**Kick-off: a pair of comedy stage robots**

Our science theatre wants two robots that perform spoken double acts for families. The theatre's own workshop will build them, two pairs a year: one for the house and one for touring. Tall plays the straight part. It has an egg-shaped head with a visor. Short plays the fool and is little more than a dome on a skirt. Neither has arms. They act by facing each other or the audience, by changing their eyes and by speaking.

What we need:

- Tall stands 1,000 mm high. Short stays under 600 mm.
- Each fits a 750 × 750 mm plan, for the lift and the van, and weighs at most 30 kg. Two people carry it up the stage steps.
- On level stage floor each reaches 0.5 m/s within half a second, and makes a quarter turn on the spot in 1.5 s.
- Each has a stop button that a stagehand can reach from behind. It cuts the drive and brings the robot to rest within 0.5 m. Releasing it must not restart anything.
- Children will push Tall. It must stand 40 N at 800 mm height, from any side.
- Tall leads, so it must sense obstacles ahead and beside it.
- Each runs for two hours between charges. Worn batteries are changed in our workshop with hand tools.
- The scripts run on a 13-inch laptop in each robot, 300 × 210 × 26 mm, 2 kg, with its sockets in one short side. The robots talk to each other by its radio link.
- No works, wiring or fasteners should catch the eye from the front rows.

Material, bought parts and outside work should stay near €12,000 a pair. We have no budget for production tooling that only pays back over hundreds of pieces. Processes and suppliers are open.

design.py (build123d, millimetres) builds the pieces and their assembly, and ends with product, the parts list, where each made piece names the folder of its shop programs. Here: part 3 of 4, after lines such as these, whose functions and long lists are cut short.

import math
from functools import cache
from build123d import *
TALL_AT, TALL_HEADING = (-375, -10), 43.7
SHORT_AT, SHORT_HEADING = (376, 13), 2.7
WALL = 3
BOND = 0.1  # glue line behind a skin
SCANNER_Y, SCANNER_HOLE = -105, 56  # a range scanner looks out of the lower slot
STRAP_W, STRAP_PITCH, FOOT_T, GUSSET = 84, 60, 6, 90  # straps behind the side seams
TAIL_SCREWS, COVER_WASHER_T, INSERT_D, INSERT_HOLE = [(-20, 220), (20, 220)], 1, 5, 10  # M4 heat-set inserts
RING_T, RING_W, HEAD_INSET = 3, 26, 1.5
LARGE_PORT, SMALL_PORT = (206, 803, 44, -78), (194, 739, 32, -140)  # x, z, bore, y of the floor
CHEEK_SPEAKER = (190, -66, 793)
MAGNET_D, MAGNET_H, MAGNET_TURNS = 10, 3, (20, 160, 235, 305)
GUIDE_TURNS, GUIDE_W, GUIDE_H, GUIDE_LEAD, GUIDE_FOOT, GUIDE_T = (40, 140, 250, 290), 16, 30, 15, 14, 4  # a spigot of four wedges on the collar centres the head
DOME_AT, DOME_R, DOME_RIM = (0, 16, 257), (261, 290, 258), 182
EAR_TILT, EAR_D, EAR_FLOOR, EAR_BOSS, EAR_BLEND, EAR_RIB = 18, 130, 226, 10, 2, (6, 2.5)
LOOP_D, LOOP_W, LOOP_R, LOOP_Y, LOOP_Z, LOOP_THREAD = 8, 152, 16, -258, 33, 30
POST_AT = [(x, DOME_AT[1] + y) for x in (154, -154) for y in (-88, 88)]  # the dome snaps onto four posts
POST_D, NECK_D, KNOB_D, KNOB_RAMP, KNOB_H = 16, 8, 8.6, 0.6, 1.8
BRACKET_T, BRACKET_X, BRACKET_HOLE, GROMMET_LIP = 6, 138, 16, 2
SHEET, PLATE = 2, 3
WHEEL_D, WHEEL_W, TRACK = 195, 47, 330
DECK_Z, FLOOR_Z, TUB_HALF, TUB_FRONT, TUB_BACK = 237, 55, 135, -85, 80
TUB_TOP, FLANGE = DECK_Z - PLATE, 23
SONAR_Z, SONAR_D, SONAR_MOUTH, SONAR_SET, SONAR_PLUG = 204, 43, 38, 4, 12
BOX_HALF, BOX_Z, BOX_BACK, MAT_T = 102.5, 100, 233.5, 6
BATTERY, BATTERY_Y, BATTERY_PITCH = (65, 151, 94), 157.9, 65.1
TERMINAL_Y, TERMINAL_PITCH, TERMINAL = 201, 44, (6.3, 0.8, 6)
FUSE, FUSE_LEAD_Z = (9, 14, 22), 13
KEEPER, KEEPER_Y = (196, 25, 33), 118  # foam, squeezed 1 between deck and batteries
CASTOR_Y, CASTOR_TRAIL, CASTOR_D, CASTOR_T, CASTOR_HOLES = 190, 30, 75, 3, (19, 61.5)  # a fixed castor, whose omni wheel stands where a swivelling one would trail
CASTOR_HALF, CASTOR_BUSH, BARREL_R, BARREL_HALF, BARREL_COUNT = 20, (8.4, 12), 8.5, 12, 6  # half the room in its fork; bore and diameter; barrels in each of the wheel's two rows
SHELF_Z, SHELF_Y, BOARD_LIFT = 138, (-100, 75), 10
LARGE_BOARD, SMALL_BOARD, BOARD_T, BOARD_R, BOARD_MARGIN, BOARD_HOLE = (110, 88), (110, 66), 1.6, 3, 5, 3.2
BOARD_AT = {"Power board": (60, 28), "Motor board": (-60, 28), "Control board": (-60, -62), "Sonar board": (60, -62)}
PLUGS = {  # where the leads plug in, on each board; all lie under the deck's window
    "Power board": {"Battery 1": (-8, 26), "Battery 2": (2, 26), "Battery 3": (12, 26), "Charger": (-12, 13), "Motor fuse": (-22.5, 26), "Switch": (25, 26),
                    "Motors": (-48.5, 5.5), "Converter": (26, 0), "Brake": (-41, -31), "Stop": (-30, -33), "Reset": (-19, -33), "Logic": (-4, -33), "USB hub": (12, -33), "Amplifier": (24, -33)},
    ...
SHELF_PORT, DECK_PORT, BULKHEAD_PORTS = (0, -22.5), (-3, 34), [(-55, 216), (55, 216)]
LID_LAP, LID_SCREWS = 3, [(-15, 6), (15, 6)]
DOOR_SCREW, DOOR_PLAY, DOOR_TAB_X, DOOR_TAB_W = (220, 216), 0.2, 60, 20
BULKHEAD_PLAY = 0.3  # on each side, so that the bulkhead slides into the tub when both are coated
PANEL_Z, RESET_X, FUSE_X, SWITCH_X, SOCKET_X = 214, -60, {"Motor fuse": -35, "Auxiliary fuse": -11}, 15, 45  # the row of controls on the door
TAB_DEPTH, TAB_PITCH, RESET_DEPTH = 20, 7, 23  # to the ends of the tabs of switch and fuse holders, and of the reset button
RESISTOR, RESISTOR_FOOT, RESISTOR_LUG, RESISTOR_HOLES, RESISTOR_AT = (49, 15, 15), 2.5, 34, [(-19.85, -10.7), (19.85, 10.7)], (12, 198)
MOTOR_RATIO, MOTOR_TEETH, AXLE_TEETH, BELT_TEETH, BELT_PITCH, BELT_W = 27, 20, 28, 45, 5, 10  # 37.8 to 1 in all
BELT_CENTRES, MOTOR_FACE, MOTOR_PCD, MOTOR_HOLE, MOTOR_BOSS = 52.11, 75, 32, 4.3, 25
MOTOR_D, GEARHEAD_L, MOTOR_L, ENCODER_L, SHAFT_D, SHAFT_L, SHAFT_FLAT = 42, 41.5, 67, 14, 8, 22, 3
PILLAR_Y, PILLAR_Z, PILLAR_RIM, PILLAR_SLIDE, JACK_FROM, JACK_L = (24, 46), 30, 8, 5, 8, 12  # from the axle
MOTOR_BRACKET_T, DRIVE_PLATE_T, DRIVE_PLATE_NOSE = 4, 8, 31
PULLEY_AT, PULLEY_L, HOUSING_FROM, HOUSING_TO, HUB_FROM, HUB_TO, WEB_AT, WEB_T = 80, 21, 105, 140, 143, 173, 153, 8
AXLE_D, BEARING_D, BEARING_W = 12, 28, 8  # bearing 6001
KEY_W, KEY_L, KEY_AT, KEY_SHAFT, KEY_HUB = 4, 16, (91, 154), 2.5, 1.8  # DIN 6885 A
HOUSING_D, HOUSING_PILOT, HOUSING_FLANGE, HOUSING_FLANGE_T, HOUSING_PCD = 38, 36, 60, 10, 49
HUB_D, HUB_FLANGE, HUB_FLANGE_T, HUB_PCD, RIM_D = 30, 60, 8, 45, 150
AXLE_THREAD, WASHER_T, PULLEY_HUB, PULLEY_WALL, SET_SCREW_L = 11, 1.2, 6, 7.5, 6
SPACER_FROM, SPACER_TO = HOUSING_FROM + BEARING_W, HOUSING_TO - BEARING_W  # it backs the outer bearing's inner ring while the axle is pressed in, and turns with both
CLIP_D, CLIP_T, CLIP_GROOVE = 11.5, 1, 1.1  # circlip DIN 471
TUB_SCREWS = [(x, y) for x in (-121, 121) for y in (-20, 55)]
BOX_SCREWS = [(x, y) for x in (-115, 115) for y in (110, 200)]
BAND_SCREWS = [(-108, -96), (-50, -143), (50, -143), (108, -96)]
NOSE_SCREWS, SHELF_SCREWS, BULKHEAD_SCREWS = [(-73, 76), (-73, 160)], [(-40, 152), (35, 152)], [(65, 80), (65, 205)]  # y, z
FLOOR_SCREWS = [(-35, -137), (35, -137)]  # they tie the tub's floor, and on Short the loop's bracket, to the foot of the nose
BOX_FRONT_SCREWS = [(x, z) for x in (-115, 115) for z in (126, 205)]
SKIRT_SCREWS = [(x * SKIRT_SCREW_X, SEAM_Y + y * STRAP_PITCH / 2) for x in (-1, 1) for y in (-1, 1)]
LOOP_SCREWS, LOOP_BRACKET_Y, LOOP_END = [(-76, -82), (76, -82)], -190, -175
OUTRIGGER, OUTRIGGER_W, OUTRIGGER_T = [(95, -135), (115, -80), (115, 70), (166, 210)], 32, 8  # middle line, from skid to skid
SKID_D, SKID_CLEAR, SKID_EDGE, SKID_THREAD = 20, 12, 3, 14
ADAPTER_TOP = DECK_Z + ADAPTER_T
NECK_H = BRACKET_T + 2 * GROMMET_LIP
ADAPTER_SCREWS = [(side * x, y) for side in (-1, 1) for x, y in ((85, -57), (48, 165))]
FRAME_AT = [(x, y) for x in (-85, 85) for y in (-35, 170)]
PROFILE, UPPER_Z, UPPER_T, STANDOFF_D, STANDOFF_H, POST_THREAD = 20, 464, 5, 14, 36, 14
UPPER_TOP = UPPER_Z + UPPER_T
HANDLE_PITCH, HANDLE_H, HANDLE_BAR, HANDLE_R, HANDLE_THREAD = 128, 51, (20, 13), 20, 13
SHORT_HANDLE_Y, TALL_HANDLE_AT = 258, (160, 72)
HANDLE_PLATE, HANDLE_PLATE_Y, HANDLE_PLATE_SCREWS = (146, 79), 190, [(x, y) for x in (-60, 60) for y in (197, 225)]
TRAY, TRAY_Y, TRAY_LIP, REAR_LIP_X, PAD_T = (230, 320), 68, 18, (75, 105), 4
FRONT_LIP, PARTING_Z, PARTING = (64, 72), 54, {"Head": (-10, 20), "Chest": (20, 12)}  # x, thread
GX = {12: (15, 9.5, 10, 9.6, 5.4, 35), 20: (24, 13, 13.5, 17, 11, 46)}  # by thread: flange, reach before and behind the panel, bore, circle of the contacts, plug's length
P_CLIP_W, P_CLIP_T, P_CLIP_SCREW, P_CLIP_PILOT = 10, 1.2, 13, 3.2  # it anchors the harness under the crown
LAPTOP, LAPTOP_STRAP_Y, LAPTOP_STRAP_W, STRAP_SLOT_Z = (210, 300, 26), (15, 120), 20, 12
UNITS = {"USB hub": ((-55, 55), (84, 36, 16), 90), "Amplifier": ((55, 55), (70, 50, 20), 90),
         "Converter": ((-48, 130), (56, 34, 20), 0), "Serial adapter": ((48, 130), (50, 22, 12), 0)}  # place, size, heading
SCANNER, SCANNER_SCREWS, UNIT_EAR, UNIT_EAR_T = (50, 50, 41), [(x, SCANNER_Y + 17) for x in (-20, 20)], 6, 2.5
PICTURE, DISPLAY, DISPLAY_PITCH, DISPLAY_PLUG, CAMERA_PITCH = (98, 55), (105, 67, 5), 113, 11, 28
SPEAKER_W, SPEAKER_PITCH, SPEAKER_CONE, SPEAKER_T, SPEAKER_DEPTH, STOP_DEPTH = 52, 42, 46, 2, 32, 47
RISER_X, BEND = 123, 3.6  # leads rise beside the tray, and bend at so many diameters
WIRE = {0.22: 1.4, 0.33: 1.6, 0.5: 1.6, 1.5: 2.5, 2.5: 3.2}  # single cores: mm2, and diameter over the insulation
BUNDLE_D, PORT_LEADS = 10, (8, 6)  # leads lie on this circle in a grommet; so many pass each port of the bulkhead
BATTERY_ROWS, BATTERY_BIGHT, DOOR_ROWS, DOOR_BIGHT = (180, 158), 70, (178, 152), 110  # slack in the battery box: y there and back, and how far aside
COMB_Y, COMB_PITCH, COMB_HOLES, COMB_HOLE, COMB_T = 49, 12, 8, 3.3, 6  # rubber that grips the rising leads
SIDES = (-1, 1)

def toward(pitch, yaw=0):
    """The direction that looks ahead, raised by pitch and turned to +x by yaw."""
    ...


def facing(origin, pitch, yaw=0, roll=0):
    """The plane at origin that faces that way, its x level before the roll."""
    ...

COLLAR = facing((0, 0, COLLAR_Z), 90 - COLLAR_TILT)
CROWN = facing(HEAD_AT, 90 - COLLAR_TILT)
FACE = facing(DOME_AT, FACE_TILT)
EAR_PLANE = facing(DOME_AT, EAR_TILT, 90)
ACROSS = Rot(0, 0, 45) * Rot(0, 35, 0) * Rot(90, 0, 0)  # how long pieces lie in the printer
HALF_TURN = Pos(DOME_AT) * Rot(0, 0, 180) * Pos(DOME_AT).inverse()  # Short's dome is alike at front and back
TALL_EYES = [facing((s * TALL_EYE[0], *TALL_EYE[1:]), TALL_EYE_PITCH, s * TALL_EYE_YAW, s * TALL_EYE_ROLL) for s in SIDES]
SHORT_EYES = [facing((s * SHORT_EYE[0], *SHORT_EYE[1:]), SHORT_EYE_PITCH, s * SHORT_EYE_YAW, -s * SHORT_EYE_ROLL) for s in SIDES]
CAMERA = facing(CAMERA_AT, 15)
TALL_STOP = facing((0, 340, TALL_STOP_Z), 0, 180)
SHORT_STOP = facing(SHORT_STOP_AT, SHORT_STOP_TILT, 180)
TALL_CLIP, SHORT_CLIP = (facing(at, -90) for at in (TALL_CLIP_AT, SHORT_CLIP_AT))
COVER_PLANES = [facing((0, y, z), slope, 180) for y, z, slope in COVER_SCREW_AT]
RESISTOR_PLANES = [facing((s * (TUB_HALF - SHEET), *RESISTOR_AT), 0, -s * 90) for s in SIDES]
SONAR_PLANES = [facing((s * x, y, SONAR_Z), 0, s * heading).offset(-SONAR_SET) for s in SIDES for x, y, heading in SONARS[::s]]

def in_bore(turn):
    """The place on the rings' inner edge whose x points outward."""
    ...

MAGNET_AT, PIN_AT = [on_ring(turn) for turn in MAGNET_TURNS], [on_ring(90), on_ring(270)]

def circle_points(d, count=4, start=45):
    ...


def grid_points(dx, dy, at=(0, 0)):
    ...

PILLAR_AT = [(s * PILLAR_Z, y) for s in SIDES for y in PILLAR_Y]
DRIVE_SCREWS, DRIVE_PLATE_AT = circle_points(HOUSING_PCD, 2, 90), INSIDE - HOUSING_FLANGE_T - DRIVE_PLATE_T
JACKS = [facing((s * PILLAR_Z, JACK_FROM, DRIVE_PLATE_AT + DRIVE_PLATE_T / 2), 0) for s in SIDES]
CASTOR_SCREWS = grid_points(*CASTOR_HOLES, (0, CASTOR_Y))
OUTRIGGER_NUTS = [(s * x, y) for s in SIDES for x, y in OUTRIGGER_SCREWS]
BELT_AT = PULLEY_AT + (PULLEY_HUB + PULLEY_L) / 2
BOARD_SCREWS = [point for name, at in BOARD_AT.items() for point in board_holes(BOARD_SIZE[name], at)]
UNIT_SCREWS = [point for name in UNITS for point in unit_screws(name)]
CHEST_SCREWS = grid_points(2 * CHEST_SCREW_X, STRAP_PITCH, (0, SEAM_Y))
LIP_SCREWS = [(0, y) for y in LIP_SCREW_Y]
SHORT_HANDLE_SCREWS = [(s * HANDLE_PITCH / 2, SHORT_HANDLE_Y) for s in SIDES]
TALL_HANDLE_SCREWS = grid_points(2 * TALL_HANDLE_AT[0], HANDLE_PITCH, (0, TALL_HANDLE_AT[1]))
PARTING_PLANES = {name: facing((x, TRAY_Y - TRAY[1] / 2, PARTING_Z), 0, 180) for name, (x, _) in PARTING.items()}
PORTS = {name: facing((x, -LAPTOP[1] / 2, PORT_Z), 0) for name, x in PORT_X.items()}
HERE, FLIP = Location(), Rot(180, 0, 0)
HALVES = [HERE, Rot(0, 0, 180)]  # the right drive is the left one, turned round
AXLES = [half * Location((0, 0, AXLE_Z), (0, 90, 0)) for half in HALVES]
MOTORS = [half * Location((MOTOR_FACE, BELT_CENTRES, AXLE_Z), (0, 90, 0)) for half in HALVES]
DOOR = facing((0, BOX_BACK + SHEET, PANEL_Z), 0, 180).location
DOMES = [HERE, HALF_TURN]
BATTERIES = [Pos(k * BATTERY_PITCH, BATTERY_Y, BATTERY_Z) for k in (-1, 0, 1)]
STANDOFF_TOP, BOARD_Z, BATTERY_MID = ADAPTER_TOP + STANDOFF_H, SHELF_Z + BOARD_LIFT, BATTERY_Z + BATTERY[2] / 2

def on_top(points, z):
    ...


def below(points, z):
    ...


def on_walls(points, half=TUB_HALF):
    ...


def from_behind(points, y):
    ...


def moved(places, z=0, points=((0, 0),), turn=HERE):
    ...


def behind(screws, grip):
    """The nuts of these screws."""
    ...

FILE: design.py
def fittings(eyes, speakers, stop, clip, tray_z, parting):
    """What both robots carry, each in its own place."""
    eyes, tray = [eye.location for eye in eyes], Pos(0, 0, tray_z)
    laptop = tray * Pos(0, TRAY_Y, SHEET + PAD_T)
    return {
        "Display": eyes, "Screen": eyes, "Display screw": moved(eyes, -DISPLAY[2] - BOARD_T, circle_points(DISPLAY_PITCH, 2, 0), FLIP),
        "Speaker": speakers, "Speaker screw": moved(speakers, -SPEAKER_T, grid_points(SPEAKER_PITCH, SPEAKER_PITCH), FLIP),
        "Stop button": [stop.location], "Stop head": [stop.location], "Stop contacts": [stop.location], "Stop nut": behind([stop.location], WALL),
        "Tray": [tray], "Pad": [tray * Pos(0, 0, SHEET)], "Laptop": [laptop], "Laptop strap": [tray * Pos(0, y) for y in LAPTOP_STRAP_Y],
        **{name: [laptop * port.location] for name, port in PORTS.items()},
        "Cable comb": [tray * Pos(0, COMB_Y, 2 * SHEET) * half * Pos(RISER_X, 0) for half in HALVES],
        **{f"{name} {part}": [tray * PARTING_PLANES[name].offset(z).location] for name in parting for part, z in (("socket", 0), ("socket nut", SHEET), ("plug", 0))},
        "Harness clip": [clip.location], "Clip screw": moved([clip.location], 2 * P_CLIP_T, [(P_CLIP_SCREW, 0)]),
    }


BOX_TO_BULKHEAD, LIP_NUTS = from_behind(BOX_FRONT_SCREWS, TUB_BACK + SHEET), below(TUB_SCREWS, TUB_TOP - SHEET)
SOCKET_AT, RESET_AT = DOOR * Pos(-SOCKET_X, 0), DOOR * Pos(-RESET_X, 0)
RESISTORS = [plane.location for plane in RESISTOR_PLANES]
CASTOR_AXLE = Location((CASTOR_HALF + CASTOR_T, CASTOR_Y + CASTOR_TRAIL, CASTOR_D / 2), (0, 90, 0))
BASE = {
    **{name: [HERE] for name in ("Tub", "Nose", "Bulkhead", "Shelf", "Battery box", "Door", "Deck", "Sonar band", "Adapter plate")},
    "Nose screw": on_walls(NOSE_SCREWS), "Nose nut": behind(on_walls(NOSE_SCREWS) + below(FLOOR_SCREWS, FLOOR_Z), 2 * SHEET),
    "Shelf screw": on_walls(SHELF_SCREWS), "Shelf nut": behind(on_walls(SHELF_SCREWS), 2 * SHEET),
    "Bulkhead screw": on_walls(BULKHEAD_SCREWS), "Bulkhead nut": behind(on_walls(BULKHEAD_SCREWS), 2 * SHEET + BULKHEAD_PLAY) + behind(BOX_TO_BULKHEAD, 2 * SHEET),
    "Box screw": BOX_TO_BULKHEAD, "Box nut": below(BOX_SCREWS, TUB_TOP - SHEET),
    "Thumb screw": on_walls([DOOR_SCREW], BOX_HALF), "Door nut": behind(on_walls([DOOR_SCREW], BOX_HALF), 2 * SHEET + DOOR_PLAY),
    "Deck screw": on_top(TUB_SCREWS + BOX_SCREWS, DECK_Z), "Band screw": on_top(BAND_SCREWS, DECK_Z),
    "Adapter screw": on_top(ADAPTER_SCREWS, ADAPTER_TOP), "Adapter nut": below(ADAPTER_SCREWS, TUB_TOP),
    "Frame screw": below(FRAME_AT, DECK_Z), "Unit screw": on_top(UNIT_SCREWS, ADAPTER_TOP + UNIT_EAR_T),

    **{name: [Location((x, y, ADAPTER_TOP), (0, 0, heading))] for name, ((x, y), _, heading) in UNITS.items()},
    "Shelf grommet": on_top([SHELF_PORT], SHELF_Z + SHEET), "Bulkhead grommet": from_behind(BULKHEAD_PORTS, TUB_BACK), "Deck grommet": on_top([DECK_PORT], ADAPTER_TOP),
    "Service lid": [Pos(0, 0, ADAPTER_TOP)], "Lid screw": on_top(LID_SCREWS, ADAPTER_TOP + SHEET),
    **{name: on_top([at], BOARD_Z) for name, at in BOARD_AT.items()},
    "Board standoff": on_top(BOARD_SCREWS, SHELF_Z), "Board screw": on_top(BOARD_SCREWS, BOARD_Z + BOARD_T),
    "Sonar": [plane.location for plane in SONAR_PLANES],
    "Mat": [Pos(0, 0, BOX_Z + SHEET)], "Battery": BATTERIES, "Pull strap": BATTERIES,
    "Battery fuse": moved(BATTERIES, BATTERY[2], [(-TERMINAL_PITCH / 2, TERMINAL_Y - BATTERY_Y)]),
    "Side cushion": [facing((s * (BOX_HALF - SHEET), BATTERY_Y, BATTERY_MID), 0, -s * 90).location for s in SIDES], "Front cushion": [facing((0, TUB_BACK, BATTERY_MID), 0, 180).location],
    "Keeper": [Location((0, KEEPER_Y + KEEPER[1] / 2, TUB_TOP - KEEPER[2] / 2), (90, 0, 0))],
    "Main switch": [DOOR * Pos(-SWITCH_X, 0)], "Charging socket": moved([SOCKET_AT], -SHEET), "Socket nut": [SOCKET_AT],
    "Reset button": [RESET_AT], "Reset nut": behind([RESET_AT], SHEET), **{name: [DOOR * Pos(-x, 0)] for name, x in FUSE_X.items()},
    "Braking resistor": RESISTORS, "Resistor screw": moved(RESISTORS, RESISTOR_FOOT, RESISTOR_HOLES), "Resistor nut": moved(RESISTORS, -SHEET, RESISTOR_HOLES, FLIP),
    **{name: [Pos(0, CASTOR_Y, BOX_Z)] for name in ("Castor fork", "Castor wheel")},
    "Castor axle": [CASTOR_AXLE], "Castor axle nut": behind([CASTOR_AXLE], 2 * (CASTOR_HALF + CASTOR_T)), "Castor bush": moved([CASTOR_AXLE], -CASTOR_T - 2 * CASTOR_HALF),
    "Castor screw": on_top(CASTOR_SCREWS, BOX_Z + SHEET), "Castor nut": moved(below(CASTOR_SCREWS, BOX_Z - CASTOR_T), turn=Rot(0, 0, 90)),
    **{name: AXLES for name in ("Housing", "Bearing spacer", "Axle", "Hub", "Rim", "Tyre", "Drive plate", "Motor bracket")},
    **{name: [axle * Pos(0, 0, z) for axle in AXLES for z in (HOUSING_FROM, SPACER_TO)] for name in ("Outer ring", "Inner ring")},
    "Housing screw": moved(AXLES, TUB_HALF, circle_points(HOUSING_PCD)), "Circlip": moved(AXLES, HOUSING_FROM - CLIP_T),
    **{name: moved(AXLES, z, [(AXLE_D / 2 - KEY_SHAFT, 0)], Rot(0, 90, 0)) for name, z in zip(("Pulley key", "Hub key"), KEY_AT)},
    "Axle pulley": moved(AXLES, PULLEY_AT), "Axle set screw": moved(AXLES, PULLEY_AT + PULLEY_HUB / 2, [(0, -AXLE_D / 2 - SET_SCREW_L)], Rot(90, 0, 0)),
    "Wheel screw": moved(AXLES, WEB_AT + WEB_T, circle_points(HUB_PCD)), "Axle washer": moved(AXLES, HUB_TO), "Axle screw": moved(AXLES, HUB_TO + WASHER_T),
    "Drive screw": moved(AXLES, DRIVE_PLATE_AT, DRIVE_SCREWS, FLIP), "Motor pillar": moved(AXLES, MOTOR_FACE + MOTOR_BRACKET_T, PILLAR_AT),
    "Bracket screw": moved(AXLES, MOTOR_FACE, PILLAR_AT, FLIP), "Pillar screw": moved(AXLES, DRIVE_PLATE_AT + DRIVE_PLATE_T, PILLAR_AT),
    "Jack screw": [axle * plane.offset(JACK_FROM + JACK_L + 5 / 2 - PILLAR_Y[0]).location for axle in AXLES for plane in JACKS],
    **{name: MOTORS for name in ("Gearhead", "Motor", "Motor shaft")},
    "Motor screw": moved(MOTORS, MOTOR_BRACKET_T, circle_points(MOTOR_PCD)), "Motor pulley": moved(MOTORS, PULLEY_AT - MOTOR_FACE),
    "Motor set screw": moved(MOTORS, PULLEY_AT - MOTOR_FACE + PULLEY_HUB / 2, [(SHAFT_FLAT + SET_SCREW_L, 0)], Rot(0, 90, 0)),
    "Belt": moved(AXLES, BELT_AT),
}
LOOP_LEGS = [(s * LOOP_W / 2, LOOP_Z) for s in SIDES]
SKIDS = [(s * x, y) for s in SIDES for x, y in (OUTRIGGER[0], OUTRIGGER[-1])]
SHORT = {
    **fittings(SHORT_EYES, [dome_half * EAR_PLANE.offset(EAR_FLOOR - EAR_BOSS).location for dome_half in DOMES], SHORT_STOP, SHORT_CLIP, STANDOFF_TOP, ["Head"]),
    **{name: [HERE] for name in ("Short skirt", "Left groove liner", "Right groove liner", "Face panel", "Front panel", "Rib grid", "Loop bracket", "Handle plate")},
    "Top panel": [HALF_TURN], "Back panel": [HALF_TURN], "Side": DOMES, "Ear": DOMES,
    "Dome bracket": [dome_half * Pos(DOME_AT) * Pos(0, 0, -BRACKET_T / 2) for dome_half in DOMES], "Dome grommet": below(POST_AT, DOME_AT[2] - BRACKET_T / 2),
    "Skirt flange": [Pos(0, 0, DECK_Z)],
    "Dome post": on_top(POST_AT, DECK_Z + PLATE), "Post screw": on_top(POST_AT, DOME_AT[2] + NECK_H / 2 + KNOB_H), "Deck nut": below(POST_AT + HANDLE_PLATE_SCREWS, TUB_TOP),
    "Handle": [Pos(0, SHORT_HANDLE_Y, DECK_Z + UPPER_T)], "Handle screw": below(SHORT_HANDLE_SCREWS, DECK_Z), "Handle plate screw": on_top(HANDLE_PLATE_SCREWS, DECK_Z + UPPER_T),
    "Standoff": on_top(FRAME_AT, ADAPTER_TOP), "Tray screw": on_top(FRAME_AT, STANDOFF_TOP + SHEET),
    "Loop": [Pos(0, 0, LOOP_Z)], "Loop screw": below(LOOP_SCREWS, FLOOR_Z - PLATE), "Floor screw": below(FLOOR_SCREWS, FLOOR_Z - PLATE),
    "Tub nut": LIP_NUTS + on_top(LOOP_SCREWS, FLOOR_Z + SHEET),
    "Loop nut": behind(from_behind(LOOP_LEGS, LOOP_BRACKET_Y), 0), "Loop lock nut": from_behind(LOOP_LEGS, LOOP_BRACKET_Y + PLATE),
}
TALL = {
    **fittings(TALL_EYES, [facing((s * CHEEK_SPEAKER[0], *CHEEK_SPEAKER[1:]), 0).location for s in SIDES], TALL_STOP, TALL_CLIP, UPPER_TOP, PARTING),
    **{name: [HERE] for name in ("Skirt front", "Skirt back", "Upper liner", "Front lip", "Back lip", "Tail block", "Upper plate",
                                 "Chest front", "Chest back", "Left chest strap", "Right chest strap", "Stop pod",
                                 "Head dome", "Crown", "Left cheek", "Right cheek", "Mirror", "Eye panel")},
    **{name: [ACROSS.inverse()] for name in ("Lower liner", "Sonar rim", "Tail rim", "Left skirt strap", "Right skirt strap")},
    "Skirt screw": on_top(SKIRT_SCREWS, DECK_Z + FOOT_T), "Tail screw": on_top(TAIL_SCREWS, DECK_Z + FOOT_T), "Deck nut": below(SKIRT_SCREWS + TAIL_SCREWS, TUB_TOP),
    **{name: [plane.offset(out).location for plane in COVER_PLANES] for name, out in (("Cover screw", COVER_WASHER_T), ("Cover washer", 0), ("Cover insert", -WALL - BOND))},
    "Chest screw": on_top(CHEST_SCREWS, UPPER_TOP + FOOT_T), "Plate nut": below(CHEST_SCREWS, UPPER_Z),
    "Lip screw": on_top(LIP_SCREWS, UPPER_TOP), "Lip insert": on_top(LIP_SCREWS, UPPER_Z),
    "Post": on_top(FRAME_AT, ADAPTER_TOP), "Plate screw": on_top(FRAME_AT, UPPER_TOP + SHEET),
    "Handle": [Location((s * TALL_HANDLE_AT[0], TALL_HANDLE_AT[1], UPPER_TOP), (0, 0, 90)) for s in SIDES], "Handle screw": below(TALL_HANDLE_SCREWS, UPPER_Z),
    "Collar ring": moved([COLLAR.location], -RING_T), "Collar magnet": moved([COLLAR.location], -RING_T, MAGNET_AT),
    "Head ring": [COLLAR.location], "Head magnet": moved([COLLAR.location], 0, MAGNET_AT), "Head pin": moved([COLLAR.location], 0, PIN_AT),
    "Head guide": [COLLAR.location * in_bore(turn) for turn in GUIDE_TURNS],
    "Outrigger": [Location((0, 0, FLOOR_Z), (0, 180, 0)), Pos(0, 0, FLOOR_Z - OUTRIGGER_T)], "Outrigger screw": below(OUTRIGGER_NUTS, FLOOR_Z - OUTRIGGER_T),
    "Skid": on_top(SKIDS, SKID_CLEAR), "Skid screw": on_top(SKIDS, FLOOR_Z), "Floor screw": below(FLOOR_SCREWS, FLOOR_Z), "Tub nut": LIP_NUTS + on_top(OUTRIGGER_NUTS, FLOOR_Z + SHEET),
    **{name: [facing((s * x, y, z), 0).location for s in SIDES] for name, (x, z, _, y) in (("Large grille", LARGE_PORT), ("Small grille", SMALL_PORT))},
    "Camera": [CAMERA.location], "Camera screw": moved([CAMERA.location], -BOARD_T, circle_points(CAMERA_PITCH, 2, 0), FLIP),
    "Scanner": [Pos(0, SCANNER_Y, DECK_Z)], "Scanner screw": below(SCANNER_SCREWS, TUB_TOP),
}
FITTED = {"short": BASE | SHORT, "tall": BASE | TALL}
STAGE = {"short": Pos(SHORT_AT) * Rot(0, 0, SHORT_HEADING), "tall": Pos(TALL_AT) * Rot(0, 0, TALL_HEADING)}


def fitted(name, piece):
    """All copies of a piece on the stage, Short's first."""
    return [STAGE[robot] * place * piece for robot in STAGE for place in FITTED[robot].get(name, [])]


# ================================================================ product
SCREWS = {  # those of axles, wheels, pulleys, motors, pillars and handles go in with medium thread locker
    **dict.fromkeys(("Board screw", "Unit screw"), (3, 6)), **dict.fromkeys(("Scanner screw", "Resistor screw"), (3, 8)),
    **dict.fromkeys(("Nose screw", "Shelf screw", "Bulkhead screw", "Box screw", "Deck screw", "Housing screw", "Loop screw"), (4, 8)),
    **dict.fromkeys(("Motor screw", "Floor screw"), (4, 10)), **dict.fromkeys(("Skirt screw", "Tail screw", "Cover screw", "Lip screw", "Handle plate screw"), (4, 12)),
    **dict.fromkeys(("Outrigger screw", "Chest screw", "Drive screw"), (4, 14)), "Post screw": (4, 35),
    **dict.fromkeys(("Adapter screw", "Axle screw"), (5, 10)), **dict.fromkeys(("Frame screw", "Tray screw", "Bracket screw"), (5, 12)),
    **dict.fromkeys(("Wheel screw", "Plate screw", "Pillar screw"), (5, 16)), "Skid screw": (5, 20), "Handle screw": (6, 16), "Castor screw": (8, 16), "Castor axle": (8, 60),
}
TAPPING = {**dict.fromkeys(("Band screw", "Display screw", "Camera screw", "Speaker screw"), (2.9, 9.5)), "Clip screw": (3.9, 9.5)}
CLINCHED = {"Tub nut": "Tub", "Nose nut": "Nose", "Shelf nut": "Shelf", "Bulkhead nut": "Bulkhead", "Box nut": "Battery box", "Door nut": "Door",
            "Deck nut": "Deck", "Plate nut": "Upper plate"}
IVORY, SILVER, OCHRE, BLACK, SMOKE = "#efe9d6 paint", "#c6c9ce paint", "#bd7c2e paint", "black paint", "#8d897c clear plastic"  # the black is matt
ALUMINIUM, BAR = "aluminium 5052-H32", "aluminium 6061-T6"
MADE = [
    (ALUMINIUM, BLACK, "Tub, Nose, Bulkhead, Battery box, Door, Deck, Outrigger, Castor fork"), ("PA12", BLACK, "Sonar band"),
    (ALUMINIUM, "aluminium", "Shelf, Motor bracket, Drive plate, Adapter plate, Service lid, Upper plate, Handle plate, Tray, Loop bracket"),
    (BAR, "aluminium", "Housing, Bearing spacer, Hub, Standoff, Motor pillar, Dome post, Head pin"), ("aluminium 6063-T6", "aluminium", "Post"), ("acetal (POM)", "black plastic", "Skid"),
    ("steel C45", "blackened steel", "Axle"), ("stainless steel 304", "stainless steel", "Loop"),
    ("foam", "black foam", "Mat, Side cushion, Front cushion, Keeper, Pad, Large grille, Small grille"), ("rubber", "black rubber", "Cable comb"),
    ("FR4", "green", "Power board, Motor board, Control board, Sonar board"),
    ("ABS", IVORY, "Skirt front, Skirt back, Chest front, Chest back, Collar ring, Head ring, Head dome, Side"), ("ABS", "#efe9d6 plastic", "Dome bracket"),
    ("PA12", IVORY, "Stop pod, Ear, Back panel"), ("PA12", BLACK, "Upper liner, Lower liner, Sonar rim, Tail rim"),
    ("PA12", "white plastic", "Left skirt strap, Right skirt strap, Left chest strap, Right chest strap, Front lip, Back lip, Tail block, Head guide, Rib grid"),
    ("PA12", SILVER, "Crown, Face panel, Top panel"), ("PA12", OCHRE, "Left cheek, Right cheek"), ("PA12", BLACK, "Eye panel"),
    ("ABS", "chrome", "Mirror"), ("acrylic", SMOKE, "Front panel, Short skirt, Skirt flange"), ("resin", SMOKE, "Left groove liner, Right groove liner"),
]
FOLDERS = {**dict.fromkeys(("Side cushion", "Front cushion"), "cushion"), "Motor pillar": "standoff"}


def bought(name, material, finish, grams, threads=(), **words):
    """threads: (male, d, pitch, from, to) each."""
    listed = [dict(zip(("male", "d", "pitch", "from", "to"), thread)) for thread in threads]
    return {"bought": name, "material": material, "finish": finish, "grams": grams, **({"threads": listed} if listed else {}), **words}


def bought_pair(name, d, contacts, grams):
    """A GX panel socket with its nut, and the cable plug for it."""
    front, socket = GX[d][1], f"GX{d} aviation connector, keyed panel socket with nut, {contacts} female contacts, 3 A"
    return {f"{name} socket": bought(socket, "zinc alloy, nickel plated", "nickel", grams[0], [(True, d, 1, [0, 0, 0], [0, 0, front])]),
            f"{name} socket nut": bought(socket, "brass", "nickel", grams[1], [(False, d, 1, [0, 0, 0], [0, 0, 2])]),
            f"{name} plug": bought(f"GX{d} aviation plug with screwed ring and cable clamp, {contacts} pins, 3 A", "zinc alloy, nickel plated", "nickel", grams[2],
                                   [(False, d, 1, [0, 0, SHEET + 2.5], [0, 0, front])])}


GEAR_MOTOR = f"planetary gear motor {MOTOR_D} mm, {MOTOR_RATIO} to 1, 12 V 5.5 A, 200 rpm, 1.5 N m, with optical encoder of 500 counts"
CASTOR = "omni wheel 75 mm, two rows of six rubber rollers, hub 39.5 long with a plain 12 mm bore, 30 kg"
WHEEL = "wheel 195 x 47, foam-filled rubber tyre on a nylon rim"
STOP = "latching emergency stop button for a 22 mm hole, 40 mm head, 1 NC, 10 A"
SOCKET = "round keyed panel socket for a 12 mm hole, with nut, 2 pins, 5 A"
RESET = "stainless momentary push button for a 12 mm hole, with nut, 1 NO, 2 A"
LCD = "4.3 inch colour LCD module, USB, 5 V 1.5 W"
BOUGHT = {
    "Gearhead": bought(GEAR_MOTOR, "steel and zinc", "steel", 290, [(False, 4, 0.7, [x, y, 0], [x, y, -8]) for x, y in circle_points(MOTOR_PCD)]),
    "Motor": bought(GEAR_MOTOR, "zinc steel", "grey zinc steel", 352), "Motor shaft": bought(GEAR_MOTOR, "steel C45", "steel", 12),
    "Motor pulley": bought(f"timing pulley T5, {MOTOR_TEETH} teeth, 10 mm belt, bore 8", "aluminium 6061", "aluminium", 34,
                           [(False, 4, 0.7, [SHAFT_FLAT, 0, PULLEY_HUB / 2], [SHAFT_D / 2 + PULLEY_WALL, 0, PULLEY_HUB / 2])]),
    "Axle pulley": bought(f"timing pulley T5, {AXLE_TEETH} teeth, 10 mm belt, bore 12, keyway", "aluminium 6061", "aluminium", 62,
                          [(False, 4, 0.7, [0, -AXLE_D / 2, PULLEY_HUB / 2], [0, -AXLE_D / 2 - PULLEY_WALL, PULLEY_HUB / 2])]),
    "Belt": bought(f"timing belt T5, 10 wide, endless, {BELT_TEETH * BELT_PITCH} long, {BELT_TEETH} teeth", "rubber", "black rubber", 5.4, flexible=True),
    "Circlip": bought("shaft circlip DIN 471 12 x 1, groove 11.5 x 1.1", "spring steel", "blackened spring steel", 0.5, flexible=True),
    **dict.fromkeys(("Pulley key", "Hub key"), bought("parallel key DIN6885 A 4 x 4 x 16, steel C45", "steel C45", "bright steel", 1.9)),
    "Axle washer": bought("large or penny washer M5, 20 x 1.2, zinc steel", "mild steel", "zinc steel", 2.75),
    "Cover washer": bought("rubber washer M4, 12 x 1", "rubber", "black rubber", 0.1),
    "Rim": bought(WHEEL, "PA6", "#d2a814 plastic", 160), "Tyre": bought(WHEEL, "rubber", "black rubber", 420),
    "Castor wheel": bought(CASTOR, "rubber", "grey", 120), "Castor bush": bought("steel spacer sleeve 12 x 40 for M8", "mild steel", "zinc steel", 18),
    "Battery": bought("sealed lead-acid battery 12 V 9 Ah, 151 x 65 x 94", "ABS", "dark grey plastic", 2550),
    "Pull strap": bought("self-adhesive battery pull strap with finger loop, 20 wide", "nylon webbing", "black fabric", 3, flexible=True),
    "Battery fuse": bought("fuse holder with a push-on clip for a 6.3 mm tab, with mini blade fuse 15 A", "pa66", "blue plastic", 5),
    "Sonar": bought("electrostatic ultrasonic range sensor 43 mm with black guard and driver, 5 V", "stainless steel", "black", 19),
    "Main switch": bought("rectangular rocker switch 21 x 15, cut-out 19.2 x 13, 1-pole, 10 A", "pa66", "black plastic", 4),
    **{name: bought(f"snap-in panel fuse holder, cut-out 17 x 9, 30 A, with mini blade fuse {amps} A", "pa66", f"{colour} plastic", 4)
       for name, amps, colour in zip(FUSE_X, (15, 10), ("blue", "red"))},
    "Braking resistor": bought("wirewound power resistor in an aluminium case 49 x 29 x 15, 1.5 ohm, 50 W on a chassis", "aluminium", "#c9a53a metal", 32),
    "Handle": bought(f"bow handle, oval aluminium 20 x 13, {HANDLE_PITCH} centres, {HANDLE_H} high, tapped M6, 1000 N", "aluminium 6063-T6", "black", 120,
                     [(False, 6, 1, [s * HANDLE_PITCH / 2, 0, 0], [s * HANDLE_PITCH / 2, 0, HANDLE_THREAD]) for s in SIDES]),
    **bought_pair("Head", 20, 15, (20, 2.4, 42)), **bought_pair("Chest", 12, 3, (6, 1, 13)),
    "Harness clip": bought("nylon P-clip 10 mm, 10 wide, M4, black", "pa6", "black plastic", 0.85, flexible=True),
    "Charging socket": bought(SOCKET, "zinc alloy, nickel plated", "nickel", 6, [(True, 12, 1, [0, 0, 0], [0, 0, 9.5])]),
    "Socket nut": bought(SOCKET, "brass", "nickel", 1, [(False, 12, 1, [0, 0, 0], [0, 0, 2])]),
    "Reset button": bought(RESET, "stainless steel 304", "stainless steel", 5.8, [(True, 12, 0.75, [0, 0, -12], [0, 0, 0])]),
    "Reset nut": bought(RESET, "brass", "nickel", 1.1, [(False, 12, 0.75, [0, 0, 0], [0, 0, 3])]),
    "Stop button": bought(STOP, "pa6", "black plastic", 14, [(True, 22, 1.5, [0, 0, -13], [0, 0, -0.5])]), "Stop head": bought(STOP, "pa6", "red plastic", 14),
    "Stop nut": bought(STOP, "pa6", "grey plastic", 4, [(False, 22, 1.5, [0, 0, 0], [0, 0, 6])]), "Stop contacts": bought(STOP, "pa6", "grey plastic", 17),
    "Speaker": bought("loudspeaker 52 x 52 x 32 with square flange, 8 ohm, 5 W", "zinc steel", "black", 106),
    "Display": bought(LCD, "ABS", "black plastic", 55), "Screen": bought(LCD, "glass", "#9fcdf2 plastic", 14),
    "Camera": bought("USB camera module 5 V 1 W", "FR4", "black plastic", 10),
    "Scanner": bought("laser range scanner 50 x 50 x 70, USB, 5 V 2.5 W", "PC", "black plastic", 160, [(False, 3, 0.5, [x, y - SCANNER_Y, 0], [x, y - SCANNER_Y, 6]) for x, y in SCANNER_SCREWS]),
    "Laptop": bought("laptop computer 13 inch with wireless link, 19 V 45 W", "PC-ABS", "dark grey plastic", 2000),
    "USB plug": bought("USB plug, USB-A, moulded on its cable, 2 A", "pvc", "black plastic", 7), "Audio plug": bought("stereo jack plug 3.5 mm, moulded on its cable", "pvc", "black plastic", 4),
    "Power plug": bought("DC barrel plug 5.5 x 2.5, moulded on its cable, 24 V 5 A", "pvc", "black plastic", 5),
    "Laptop strap": bought("hook-and-loop strap 20 x 320", "nylon webbing", "black fabric", 5, flexible=True),
    "USB hub": bought("powered USB hub, 7 ports, 5 V 2 A", "ABS", "black plastic", 60), "Amplifier": bought("stereo amplifier module 12 V, 2 x 5 W", "aluminium", "black", 90),
    "Converter": bought("step-up converter 12 V to 19 V, 60 W", "aluminium", "aluminium", 80), "Serial adapter": bought("USB to RS-232 adapter 5 V", "ABS", "blue plastic", 20),
    **dict.fromkeys(("Thumb screw", "Lid screw"),
                    bought("knurled thumb screw M4 x 8, with collar, head 16 x 9.5", "stainless steel 303", "stainless steel", 8.4, [(True, 4, 0.7, [0, 0, 0], [0, 0, -8])])),
    **dict.fromkeys(("Shelf grommet", "Bulkhead grommet"), bought("rubber grommet for a 20 mm hole, 20 x 15, 2 mm panel", "rubber", "black rubber", 2, flexible=True)),
    "Dome grommet": bought("push-in rubber mounting bush for a 16 mm hole, 8 bore, 6 mm panel", "rubber", "black rubber", 2.2, flexible=True),
    "Deck grommet": bought("push-in cable bush for a 20 mm hole, 15 bore, 4 mm panel", "TPE", "black rubber", 2, flexible=True),
    **{name: {"bought": standard} for names, standard in (
        (["Resistor nut"], "CLINCH M3"), (CLINCHED, "CLINCH M4"), (["Adapter nut"], "CLINCH M5"), (["Board standoff"], f"STANDOFF M3x{BOARD_LIFT}"), (["Lip insert", "Cover insert"], "INSERT M4x8"),
        (["Loop nut"], "ISO4032 M8"), (["Castor nut", "Castor axle nut", "Loop lock nut"], "ISO7040 M8"), (["Axle set screw", "Motor set screw"], f"ISO4026 M4x{SET_SCREW_L}"),
        (["Jack screw"], f"ISO4026 M4x{JACK_L}"), (["Outer ring", "Inner ring"], "BEARING 6001"), (["Collar magnet", "Head magnet"], f"MAGNET {MAGNET_D}x{MAGNET_H}")) for name in names},
    **{name: {"bought": f"ISO7380 M{d}x{length}"} for name, (d, length) in SCREWS.items()},
    **{name: {"bought": f"TAPPING {d}x{length}"} for name, (d, length) in TAPPING.items()},
}
UP, DOWN, AHEAD, ASTERN, LEFT, RIGHT = Vector(0, 0, 1), Vector(0, 0, -1), Vector(0, -1, 0), Vector(0, 1, 0), Vector(1, 0, 0), Vector(-1, 0, 0)
HANDS = ("left", "right")


class Robot:
    """Names, places and steps for one of the two; half picks the first or the second of paired copies."""

    def __init__(self, name):
        self.name, self.stage, self.fitted = name, STAGE[name], FITTED[name]

    def point(self, point):
        return [round(v, 3) for v in (self.stage * Pos(point)).position]

    def way(self, way):
        return [round(v, 5) for v in Vector(way).rotate(Axis.Z, self.stage.orientation.Z)]

    def places(self, name, half=None):
        first = 1 + len(FITTED["short"].get(name, [])) * (self.name == "tall")
        found = [(f"{name}-{k}", place) for k, place in enumerate(self.fitted.get(name, []), first)]
        return found if half is None else found[half * len(found) // 2:(half + 1) * len(found) // 2]

    def copies(self, names, half=None):
        return [copy for name in names.split(", ") for copy, _ in self.places(name, half)]

    def put(self, names, way=None, travel=0, half=None):
        step = {"put": self.copies(names, half)}
        return step if way is None else {**step, "from": self.way(way), "travel": travel}

    def bring(self, names, *path):
        """By several straight moves, which run from its place outward."""
        return {"put": self.copies(names), "path": [self.way(move) for move in path]}

    def fit(self, name, travel=20, half=None, after=None):
        """Each copy comes along its own axis, after a move from the side if need be; with a negative travel, from behind."""
        steps = {}
        for copy, place in self.places(name, half):
            steps.setdefault(tuple(self.way(Plane(place).z_dir * math.copysign(1, travel))), []).append(copy)
        if after:
            return [{"put": copies, "path": [[v * travel for v in way], self.way(after)]} for way, copies in steps.items()]
        return [{"put": copies, "from": list(way), "travel": abs(travel)} for way, copies in steps.items()]

    def group(self, name, steps, *path):
        """It is built aside, and then brought in by this path, which runs from its place outward."""
        name = f"{self.name} {name}"
        return [{"group": name, "steps": steps}, {"put": [f"@{name}"], **({"path": [self.way(move) for move in path]} if path else {})}]

    def joins(self, how, *pairs):
        """In each pair, the copies of the first piece are shared out evenly among those of the second."""
        found = []
        for names, hosts in pairs:
            for name in names.split(", "):
                for host in hosts.split(", "):
                    copies, on = self.copies(name), self.copies(host)
                    count = max(len(copies), len(on)) * bool(copies and on)
                    found += [[copies[k * len(copies) // count], on[k * len(on) // count], how] for k in range(count)]
        return found


short, tall = ROBOTS = Robot("short"), Robot("tall")


def drive_steps(r, half):
    out, hand = (LEFT, RIGHT)[half], HANDS[half]
    rings = zip(r.copies("Outer ring", half), r.copies("Inner ring", half), (-out, out))
    inboard, outboard = ({"put": [outer, inner], "from": r.way(way), "travel": 20} for outer, inner, way in rings)
    # The inboard bearing is pressed to its shoulder, and the other by a flat drift on both rings until it meets the spacer. For that and for the axle, a tube backs the inboard inner ring.
    axle = [r.put("Housing", half=half), inboard, r.put("Bearing spacer", out, 40, half), outboard, r.put("Axle", out, 80, half), r.put("Circlip", -out, 30, half),
            r.put("Drive plate", -out, 50, half), *r.fit("Drive screw", 40, half),
            *r.fit("Pulley key", 10, half), r.put("Axle pulley", -out, 30, half), *r.fit("Axle set screw", 20, half)]
    motor = [r.put("Motor bracket", half=half), r.put("Gearhead, Motor, Motor shaft", -out, 40, half), *r.fit("Motor screw", 20, half),
             r.put("Motor pulley", out, 30, half), *r.fit("Motor set screw", 20, half), r.put("Motor pillar", out, 30, half), *r.fit("Bracket screw", 20, half)]
    # The drive is finished on the bench. The endless belt is slipped over both pulleys' flanges while the motor is still loose and close to the axle.
    # Only then do the pillars' screws go into their slots; the jack screws tighten the belt, and the pillars' screws are drawn up.
    drive = [*axle, *r.group(f"{hand} motor", motor, -out * 50), {**r.put("Belt", half=half), "in_place": "wound"},
             *r.fit("Pillar screw", 30, half), *r.fit("Jack screw", 20, half)]
    return ([*r.group(f"{hand} drive", drive, -out * 42, (ASTERN, AHEAD)[half] * 200), *r.fit("Housing screw", 20, half)],
            [*r.fit("Hub key", 10, half), r.put("Hub", out, 40, half), r.put("Axle washer", out, 20, half), *r.fit("Axle screw", 20, half),
             r.put("Rim, Tyre", out, 60, half), *r.fit("Wheel screw", 40, half)])


def base_steps(r):
    drives, wheels = (a + b for a, b in zip(drive_steps(r, 0), drive_steps(r, 1)))
    shelf = [r.put("Shelf"), *r.fit("Shelf nut"), *r.fit("Board standoff", -20), *r.fit("Shelf grommet"), r.put(", ".join(BOARD_AT), UP, 30), *r.fit("Board screw")]
    box = [r.put("Battery box"), *r.fit("Box nut"), r.put("Castor fork", DOWN, 20), *r.fit("Castor screw"), *r.fit("Castor nut", 80),
           *r.group("castor wheel", [r.put("Castor wheel"), r.put("Castor bush", LEFT, 60)], DOWN * 80), *r.fit("Castor axle", 80), *r.fit("Castor axle nut", 30),
           r.put("Mat", UP, 140), *r.fit("Side cushion")]
    deck = [r.put("Deck"), *r.fit("Deck nut"), *r.fit("Adapter nut"), *r.group("sonars", [r.put("Sonar band"), *r.fit("Sonar", -40)], DOWN * 20),
            *r.fit("Band screw"), r.put("Keeper", DOWN, 40), *r.fit("Scanner"), *r.fit("Scanner screw")]
    batteries = [step for k, (battery, *on_it) in enumerate(zip(r.copies("Battery"), r.copies("Pull strap"), r.copies("Battery fuse")), 1)
                 for step in r.group(f"battery {k}", [{"put": [battery]}, {"put": on_it, "from": r.way(UP), "travel": 20}], ASTERN * 190)]
    door = [r.put("Door"), *r.fit("Door nut", 10), r.put(", ".join(["Main switch", *FUSE_X]), ASTERN, 30), *r.fit("Reset button", 30), *r.fit("Reset nut", 30),
            *r.fit("Charging socket", -30), *r.fit("Socket nut")]
    frame = [r.put("Adapter plate"), *r.fit("Deck grommet"), r.put(", ".join(UNITS), UP, 30), *r.fit("Unit screw", 30), r.put("Post, Standoff", UP, 30), *r.fit("Frame screw")]
    tub = [r.put("Tub"), *r.fit("Tub nut", 20, after=ASTERN * 220), *r.fit("Resistor nut"), *r.fit("Braking resistor", 40, after=ASTERN * 120), *r.fit("Resistor screw", 40, after=ASTERN * 120)]
    return [*r.group("tub", tub, *([UP * 100] if r is tall else [])), *drives,
            *r.group("shelf", shelf, AHEAD * 200), *r.fit("Shelf screw"),
            *r.group("nose", [r.put("Nose"), *r.fit("Nose nut")], AHEAD * 120), *r.fit("Nose screw"),
            *r.group("bulkhead", [r.put("Bulkhead"), *r.fit("Bulkhead nut"), *r.fit("Bulkhead grommet"), *r.fit("Front cushion")], ASTERN * 50), *r.fit("Bulkhead screw"),
            *r.group("battery box", box, ASTERN * 50), *r.fit("Box screw", 170), *r.group("deck", deck, UP * 80), *r.fit("Deck screw"),
            *batteries, *r.group("door", door, UP * 4.2, ASTERN * 60), *r.fit("Thumb screw", 40),
            *wheels, *r.group("frame", frame, UP * 30), *r.fit("Adapter screw", 50), r.put("Service lid", UP, 30), *r.fit("Lid screw")]


def laptop_steps(r, screws):
    sockets, nuts, plugs = (", ".join(f"{name} {part}" for name in PARTING) for part in ("socket", "socket nut", "plug"))
    tray = [r.put("Tray"), r.put("Cable comb", LEFT, 10, 0), r.put("Cable comb", RIGHT, 10, 1), r.put(sockets, AHEAD, 30), r.put(nuts, ASTERN, 30)]
    past_socket = ASTERN * 5, UP * 80
    return [*r.group("tray", tray, UP * 30), *r.fit(screws, 30), r.bring("Pad", *past_socket), r.bring("Laptop", *past_socket), {**r.put("Laptop strap"), "in_place": "threaded"},
            r.put(", ".join(PORTS), AHEAD, 30), r.put(plugs, ASTERN, 30)]


def handle_steps(r):
    return [r.put("Handle", UP, 20), *r.fit("Handle screw", 30)]


def clip_steps(r):
    return [*r.fit("Harness clip", 30), *r.fit("Clip screw", 30)]


def eye_steps(r):
    return [*[r.put("Display, Screen", -Plane(place).z_dir, 40, half) for half, (_, place) in enumerate(r.places("Display"))], *r.fit("Display screw")]


def stop_steps(r):
    out = Plane(r.fitted["Stop button"][0]).z_dir
    return [r.put("Stop button, Stop head", out, 40), *r.fit("Stop nut", 30), r.put("Stop contacts", -out, 30)]


def speaker_steps(r, half):
    return [*r.fit("Speaker", -40, half), *r.fit("Speaker screw", 40, half)]


def short_steps(r):
    loop = [r.put("Loop"), r.put("Loop nut", ASTERN, 30), r.put("Loop bracket", ASTERN, 30), *r.fit("Loop lock nut", 40)]
    sides = [[r.put("Side", half=half), *r.group(f"{hand} ear", [r.put("Ear", half=half), *speaker_steps(r, half)], -Plane(DOMES[half] * EAR_PLANE.location).z_dir * 180),
              *r.group(f"{hand} bracket", [r.put("Dome bracket", half=half), *r.fit("Dome grommet", 20, half)], (RIGHT, LEFT)[half] * 170)]
             for half, hand in enumerate(HANDS)]
    # Each bracket seats in its ear's fork. The dome is built on its left side: each panel's flange seats behind that side's edge.
    dome = [*r.group("left side", sides[0]), *r.group("back", [r.put("Back panel"), *stop_steps(r)], RIGHT * 240),
            *r.group("top", [r.put("Top panel"), *clip_steps(r)], -Plane(HALF_TURN * FACE.location).z_dir * 40, RIGHT * 340),
            *r.group("face", [r.put("Face panel"), *eye_steps(r)], RIGHT * 340), *r.group("right side", sides[1], RIGHT * 170),
            r.bring("Rib grid", -FACE.z_dir * 30, DOWN * 250)]
    return [*r.group("loop", loop, DOWN * 20), *r.fit("Loop screw", 40), *r.fit("Floor screw", 40),
            *r.group("handle", [r.put("Handle plate"), *handle_steps(r)], UP * 30), *r.fit("Handle plate screw", 30), *laptop_steps(r, "Tray screw"),
            *r.group("skirt", [r.put("Short skirt"), r.put("Left groove liner, Right groove liner", ASTERN, 100), r.put("Skirt flange", UP, 20)], UP * 320),
            r.put("Dome post", UP, 30), *r.fit("Post screw", 50),
            *r.group("dome", [*dome, r.put("Front panel", AHEAD, 80)], UP * 150)]

def tall_steps(r):
    cover = [r.put("Skirt back"), r.put("Tail rim", AHEAD, 320)]
    lip = [r.put("Back lip"), *r.fit("Lip insert", 40, 1), *r.fit("Cover insert", 20, 1)]
    plate = [r.put("Upper plate"), *r.fit("Plate nut"), *handle_steps(r), *r.group("back lip", lip, DOWN * 40), *r.fit("Lip screw", 40, 1)]
    front = [r.put("Skirt front"), r.put("Upper liner, Lower liner, Sonar rim, Front lip, Left skirt strap, Right skirt strap", ASTERN, 260)]
    back = [r.put("Chest back"), *r.group("stop", [r.put("Stop pod"), *stop_steps(r)], AHEAD * 360)]
    chest = [r.put("Chest front"), *r.group("collar", [r.put("Collar ring"), *r.fit("Collar magnet"), *r.fit("Head guide", -40)], COLLAR.z_dir * 30),
             r.put("Left chest strap, Right chest strap", ASTERN, 80), *r.group("chest back", back, ASTERN * 80)]
    head_steps = [r.put("Head dome"), *r.group("crown", [r.put("Crown"), *clip_steps(r)], -CROWN.z_dir * 300),
                  *r.group("eyes", [r.put("Eye panel"), *eye_steps(r), *r.fit("Camera", -30), *r.fit("Camera screw")], -toward(40) * 250)]
    for half, (hand, out) in enumerate((("Right", RIGHT), ("Left", LEFT))):
        cheek = [r.put(f"{hand} cheek"), r.put("Large grille, Small grille", AHEAD, 150, half), *speaker_steps(r, half)]
        head_steps += r.group(f"{hand.lower()} cheek", cheek, out * 120 + DOWN * 70)
    head_steps += [r.put("Mirror", AHEAD, 100),
                   *r.group("head ring", [r.put("Head ring"), *r.fit("Head magnet"), *r.fit("Head pin")], -COLLAR.z_dir * 30)]
    outriggers = [step for half, hand in enumerate(HANDS[::-1])
                  for step in r.group(f"{hand} outrigger", [r.put("Outrigger", half=half), *r.fit("Skid", -20, half), *r.fit("Skid screw", 30, half)], DOWN * 10)]
    return [*outriggers, *r.fit("Outrigger screw", 30), *r.fit("Floor screw", 30),
            *r.group("tail", [r.put("Tail block"), *r.fit("Cover insert", 20, 0)], UP * 30), *r.fit("Tail screw", 30),
            *r.group("skirt", [*front, *r.fit("Lip insert", 40, 0)], UP * 450), *r.fit("Skirt screw", 260),
            *r.group("upper plate", plate, UP * 40), *r.fit("Lip screw", 40, 0), *laptop_steps(r, "Plate screw"),
            *r.group("chest", chest, UP * 80), *r.fit("Chest screw", 330), *r.group("head", head_steps, COLLAR.z_dir * 40),
            *r.group("cover", cover, ASTERN * 320), *r.fit("Cover washer"), *r.fit("Cover screw")]


def base_joins(r):
    return [*r.joins("press", *CLINCHED.items(), ("Adapter nut", "Deck"), ("Resistor nut", "Tub"), ("Board standoff", "Shelf"), ("Outer ring", "Housing"), ("Inner ring", "Axle"),
                     (", ".join(PORTS), "Laptop")),
            *r.joins("clamp", ("Battery fuse", "Battery")),
            *r.joins("snap", ("Shelf grommet", "Shelf"), ("Bulkhead grommet", "Bulkhead"), ("Deck grommet", "Adapter plate"), (", ".join(["Main switch", *FUSE_X]), "Door"), ("Circlip", "Axle")),
            *r.joins("glue", ("Sonar", "Sonar band"), ("Mat, Side cushion", "Battery box"), ("Front cushion", "Bulkhead"), ("Keeper", "Deck"), ("Pull strap", "Battery"), ("Pad, Cable comb", "Tray")),
            *r.joins("tie", ("Laptop strap", "Laptop, Tray"))]  # drawn tight and closed by hook and loop, not knotted


def shell_joins():
    return [*short.joins("glue", ("Left groove liner, Right groove liner, Skirt flange", "Short skirt"), ("Ear, Dome bracket, Face panel, Top panel, Back panel, Rib grid", "Side"), ("Front panel", "Rib grid")),
            *short.joins("glue", ("Ear, Dome grommet", "Dome bracket")), *short.joins("snap", ("Dome grommet", "Dome post")),
            *tall.joins("glue", ("Upper liner, Lower liner, Sonar rim, Front lip, Left skirt strap, Right skirt strap", "Skirt front"), ("Tail rim", "Skirt back"),
                        ("Left chest strap, Right chest strap, Collar ring", "Chest front, Chest back"),
                        ("Stop pod", "Chest back"), ("Collar magnet, Head guide", "Collar ring"), ("Head magnet, Head pin, Head dome, Left cheek, Right cheek, Mirror", "Head ring"),
                        ("Crown", "Head dome"), ("Crown, Mirror, Left cheek, Right cheek", "Eye panel")),
            *[[grille, cheek, "glue"] for half, cheek in enumerate(("Right cheek-1", "Left cheek-1")) for grille in tall.copies("Large grille, Small grille", half)],
            # knurled inserts are melted in with a hot tip, not pressed cold
            *[[insert, host, "press"] for insert, host in zip(tall.copies("Lip insert, Cover insert"), tall.copies("Front lip, Back lip, Tail block, Back lip"))],
            *tall.joins("magnet", ("Head magnet", "Collar magnet"))]


def running_gear(r):
    """Bodies, joints, belts and drives of one base."""
    bodies, joints, couples, drives = {}, [], [], []

    def hinge(name, on, at, axis, copies):
        bodies[name] = copies
        joints.append({"name": name, "type": "hinge", "on": on, "moves": name, "at": r.point(at), "axis": r.way(axis)})

    for half, hand in enumerate(HANDS):
        wheel, motor = f"{r.name} {hand} wheel", f"{r.name} {hand} motor"
        hinge(wheel, r.name, (AXLES[half] * Pos(0, 0, TRACK / 2)).position, LEFT,
              r.copies("Axle, Inner ring, Bearing spacer, Circlip, Pulley key, Hub key, Axle pulley, Axle set screw, Hub, Rim, Tyre, Wheel screw, Axle washer, Axle screw", half))
        hinge(motor, r.name, MOTORS[half].position, LEFT, r.copies("Motor shaft, Motor pulley, Motor set screw", half))
        couples.append({"follows": motor, "drive": wheel, "between": r.copies("Motor pulley, Axle pulley", half), "belt": r.copies("Belt", half)[0]})
        ratio = AXLE_TEETH / MOTOR_TEETH
        drives.append({"joint": wheel, "by": r.copies("Gearhead, Motor shaft", half), "rated": round(1.5 * ratio * 0.97, 1), "peak": 4, "speed": 720, "brake": False})
    hinge(f"{r.name} castor wheel", r.name, (0, CASTOR_Y + CASTOR_TRAIL, CASTOR_D / 2), LEFT, r.copies("Castor wheel"))
    return bodies, joints, couples, drives


def stage_move(turn, run):
    """Tall turns by so many degrees on opposed wheels, and both robots run ahead by so many millimetres."""
    spin, roll = turn * TRACK / WHEEL_D, math.degrees(2 * run / WHEEL_D)
    return {"tall turn": turn, "roll": run, "tall left wheel": round(roll - spin, 1), "tall right wheel": round(roll + spin, 1), "tall castor wheel": round(roll * WHEEL_D / CASTOR_D, 1)}


#   BAT    12 V, 27 Ah: three batteries in parallel, a 15 A fuse on each plus tab, 1.5 mm2 leads to the power board.
#          The keyed socket takes only the robot's own charger (lead-acid, 2 A, set to 14.8 V), and feeds BAT through a 3 A fuse and a diode.
#   MOTOR  12 V, 15 A fuse on the door, precharged, through the 16 A relay and 2.5 mm2 to the motor board. Each motor (5.5 A rated, 2.5 mm2) hangs on a full bridge
#          of MOSFETs with heat sinks, switched at 7.8 kHz, behind a shunt and a braking relay. The controller gives it 11 A for one second and then 5.5 A, holds both
#          together to 15 A and travel to 0.6 m/s. Whatever it asks, comparators drop the relays at 14 A at once, and at a mean of 5.9 A: after 1.7 s of a stall at 11 A.
#   COIL   12 V, 0.5 A resettable fuse: the stop button (0.33 mm2 from its JST XH plug), then the reset button (0.22 mm2, JST PH) or the holding contact, to the coils of all relays.
#          When they drop, two contacts in series part each motor from the supply, and a 1.5 ohm 50 W resistor on the tub's wall brakes it (1.5 mm2). Only the reset button brings them back.
#   AUX    12 V, 2.5 mm2 to the 10 A fuse on the door, 1.5 mm2 on through the 10 A main switch: COIL, the 19 V converter for the laptop (5 A), the amplifier (1.5 A resettable fuse) and both regulators.
#   5 V    2 A for the control board with both encoders and the sonar board with eight sonars; 2 A more for the USB hub with eyes, camera, scanner and serial adapter.
#   The laptop commands the control board by RS-232, and plays its voice through the amplifier and two speakers.
#   Eyes, camera, speakers and Short's stop button hang on the head plug: 5 V, a twisted pair for each, and a screen. Tall's stop button hangs on the chest plug.
#   Each duty has a plug of its own family or size at the boards, so that no lead fits a socket of another voltage.
#   Both bases are alike, but only Tall's sonars see out and are fired; Short's lie behind its dome.
#   Power runs in single cores. A sheathed lead for 2 A or less is drawn as one cable, and the plugs at boards and modules are left out
def lead(r, d, colour, *corners):
    """A cable from corner to corner, with a round bend at each."""
    points = [Vector(corner) for corner in corners]
    ways = [(b - a).normalized() for a, b in zip(points, points[1:])]
    through = [(points[0], ways[0])]
    for corner, before, after in zip(points[1:], ways, ways[1:]):
        reach = BEND * d * math.tan(math.radians(before.get_angle(after)) / 2)
        through += [(corner - before * reach, before), (corner + after * reach, after)]
    return {"d": d, "finish": f"{colour} rubber", "through": [[r.name, r.point(point), r.way(way)] for point, way in [*through, (points[-1], ways[-1])]]}


POLES = {-1: "red", 1: "black"}


def plug(board, name, z, dx=0, dy=0):
    """Two corners: up from a plug to this height."""
    x, y = (a + b + c for a, b, c in zip(BOARD_AT[board], PLUGS[board][name], (dx, dy)))
    return [(x, y, BOARD_Z + BOARD_T), (x, y, z)]


def straight_out(plane, depth, length=30):
    """Two corners: out of the back of a part."""
    return [plane.offset(-depth).origin, plane.offset(-depth - length).origin]


def in_bundle(centre, k, count):
    """The place of a lead among those that share a grommet."""
    return [a + b for a, b in zip(centre, circle_points(BUNDLE_D, count, 0)[k])]


def bay_cables(r):
    """Each lead lies in a bight on the batteries: the door can be laid aside, and a battery drawn out until its tabs clear the deck."""

    def bight(start, rows, far, level, side, k):
        """On from start, along one row to far, and back along the other to that place in the right (side -1) or left port."""
        (x, _, z), (port_x, port_z) = start[-1], in_bundle(BULKHEAD_PORTS[side > 0], k, PORT_LEADS[side > 0])
        return [*start, (x, rows[0], max(z, level)), (far, rows[0], level), (far, rows[1], level), (port_x, rows[1], port_z + 1), (port_x, TUB_BACK - 14, port_z)]

    def tab(x, pole, past=0):
        return x + pole * TAB_PITCH / 2, BOX_BACK + SHEET - TAB_DEPTH - past, PANEL_Z

    motor, auxiliary = FUSE_X.values()
    cables = [lead(r, WIRE[1.5], "red", tab(auxiliary, 1), tab(auxiliary, 1, 10), tab(SWITCH_X, -1, 10), tab(SWITCH_X, -1))]
    for k, (size, x, pole, name, dx) in enumerate(((2.5, motor, -1, "Motor fuse", -3.7), (2.5, motor, 1, "Motor fuse", 3.7), (2.5, auxiliary, -1, "Switch", -3.8), (1.5, SWITCH_X, 1, "Switch", 3.8))):
        start, rows = [tab(x, pole), tab(x, pole, 4)], (DOOR_ROWS[0] + 3.5 * k, DOOR_ROWS[1] - 3.5 * k)
        cables += [lead(r, WIRE[size], "red", *bight(start, rows, motor + DOOR_BIGHT + 3.5 * k, 224.5, -1, 3 - k), *plug("Power board", name, 206 + 4 * k, dx)[::-1])]
    for pole, colour in POLES.items():
        for k, (side, slot) in enumerate(((-1, 6), (1, 4), (1, 2))):
            terminal = (BATTERIES[k] * Pos(pole * TERMINAL_PITCH / 2, TERMINAL_Y - BATTERY_Y, BATTERY[2])).position
            start = [terminal + (0, 0, TERMINAL[2] + up) for up in (0, 10)] if pole > 0 else [terminal + (0, -FUSE[1] / 2, FUSE_LEAD_Z)]
            run = bight(start, BATTERY_ROWS, terminal.X - side * BATTERY_BIGHT, 207.5 + 6 * k + 1.5 * pole, side, slot + (pole > 0))
            cables += [lead(r, WIRE[1.5], colour, *run, *plug("Power board", f"Battery {k + 1}", 186 + 4 * k, dy=2.5 * pole)[::-1])]
        for name, size, finish, x, depth, side, slot in ("Reset", 0.22, "yellow", RESET_X + 2.5 * pole, RESET_DEPTH, -1, 4), ("Charger", 0.5, colour, SOCKET_X + 2.7 * pole, SHEET + GX[12][2], 1, 0):
            y, level = BOX_BACK + SHEET - depth, 228 + side + 0.8 * pole
            run = bight([(x, y, PANEL_Z), (x, y - 6, PANEL_Z), (x, y - 6, level)], [row - 4 + 1.5 * pole for row in DOOR_ROWS], x - side * DOOR_BIGHT, level, side, slot + (pole > 0))
            cables += [lead(r, WIRE[size], finish, *run, *plug("Power board", name, 203, dx=-1.5 * pole)[::-1])]
    return cables


def base_cables(r):
    cables = [lead(r, WIRE[2.5], colour, *plug("Power board", "Motors", 186, dy=3.6 * pole), *plug("Motor board", "Motors", 186, dy=3.6 * pole)[::-1]) for pole, colour in POLES.items()]
    for d, name, one, other in ((3, "Brake", "Power board", "Motor board"), (4, "Logic", "Power board", "Control board"),
                                (3.5, "Drive", "Control board", "Motor board"), (4, "Sonars", "Control board", "Sonar board")):
        cables += [lead(r, d, "grey", *plug(one, name, 176), *plug(other, name, 176)[::-1])]
    for half, hand in enumerate(HANDS):
        leads = [(WIRE[2.5], colour, plug("Motor board", hand, 198 + 2 * pole, dx=2.5 * pole)) for pole, colour in POLES.items()]
        for k, (d, colour, end) in enumerate([*leads, (3, "grey", plug("Control board", hand, 186))]):
            tail = [(MOTORS[half] * Pos(-8, 5 * (k - 1), -GEARHEAD_L - MOTOR_L - ENCODER_L - past)).position for past in (4, 17 + 4 * k)]
            (x, y), z = in_bundle(SHELF_PORT, (2, 3, 4, 1, 0, 5)[3 * half + k], 6), tail[1].Z + 5 - 5 * k
            cables += [lead(r, d, colour, *tail, (tail[1].X, -SIDES[half] * (14 - 4 * k), z), (x, y, z), (x, y, end[1][2]), *end[::-1])]
        for pole in POLES:  # each resistor lies on the wall across from its wheel
            side, end = SIDES[half], plug("Motor board", f"{hand} resistor", 192, dy=2.75 * pole)
            start = [(RESISTORS[half] * Pos(-side * pole * RESISTOR_LUG, 0, RESISTOR[2] / 2 + past)).position for past in (0, 18)]
            across = [(x, RESISTOR_AT[0] + 1.5 * pole, 192) for x in (start[1].X - side * 18, end[1][0] + 6 * side * pole)]
            cables += [lead(r, WIRE[1.5], "white", *start, *across, *end[::-1])]
    cables += [lead(r, 2.5, "grey", *straight_out(plane, SONAR_PLUG, 22), *plug("Sonar board", k, 196)[::-1]) for k, plane in enumerate(SONAR_PLANES)]
    return bay_cables(r) + cables
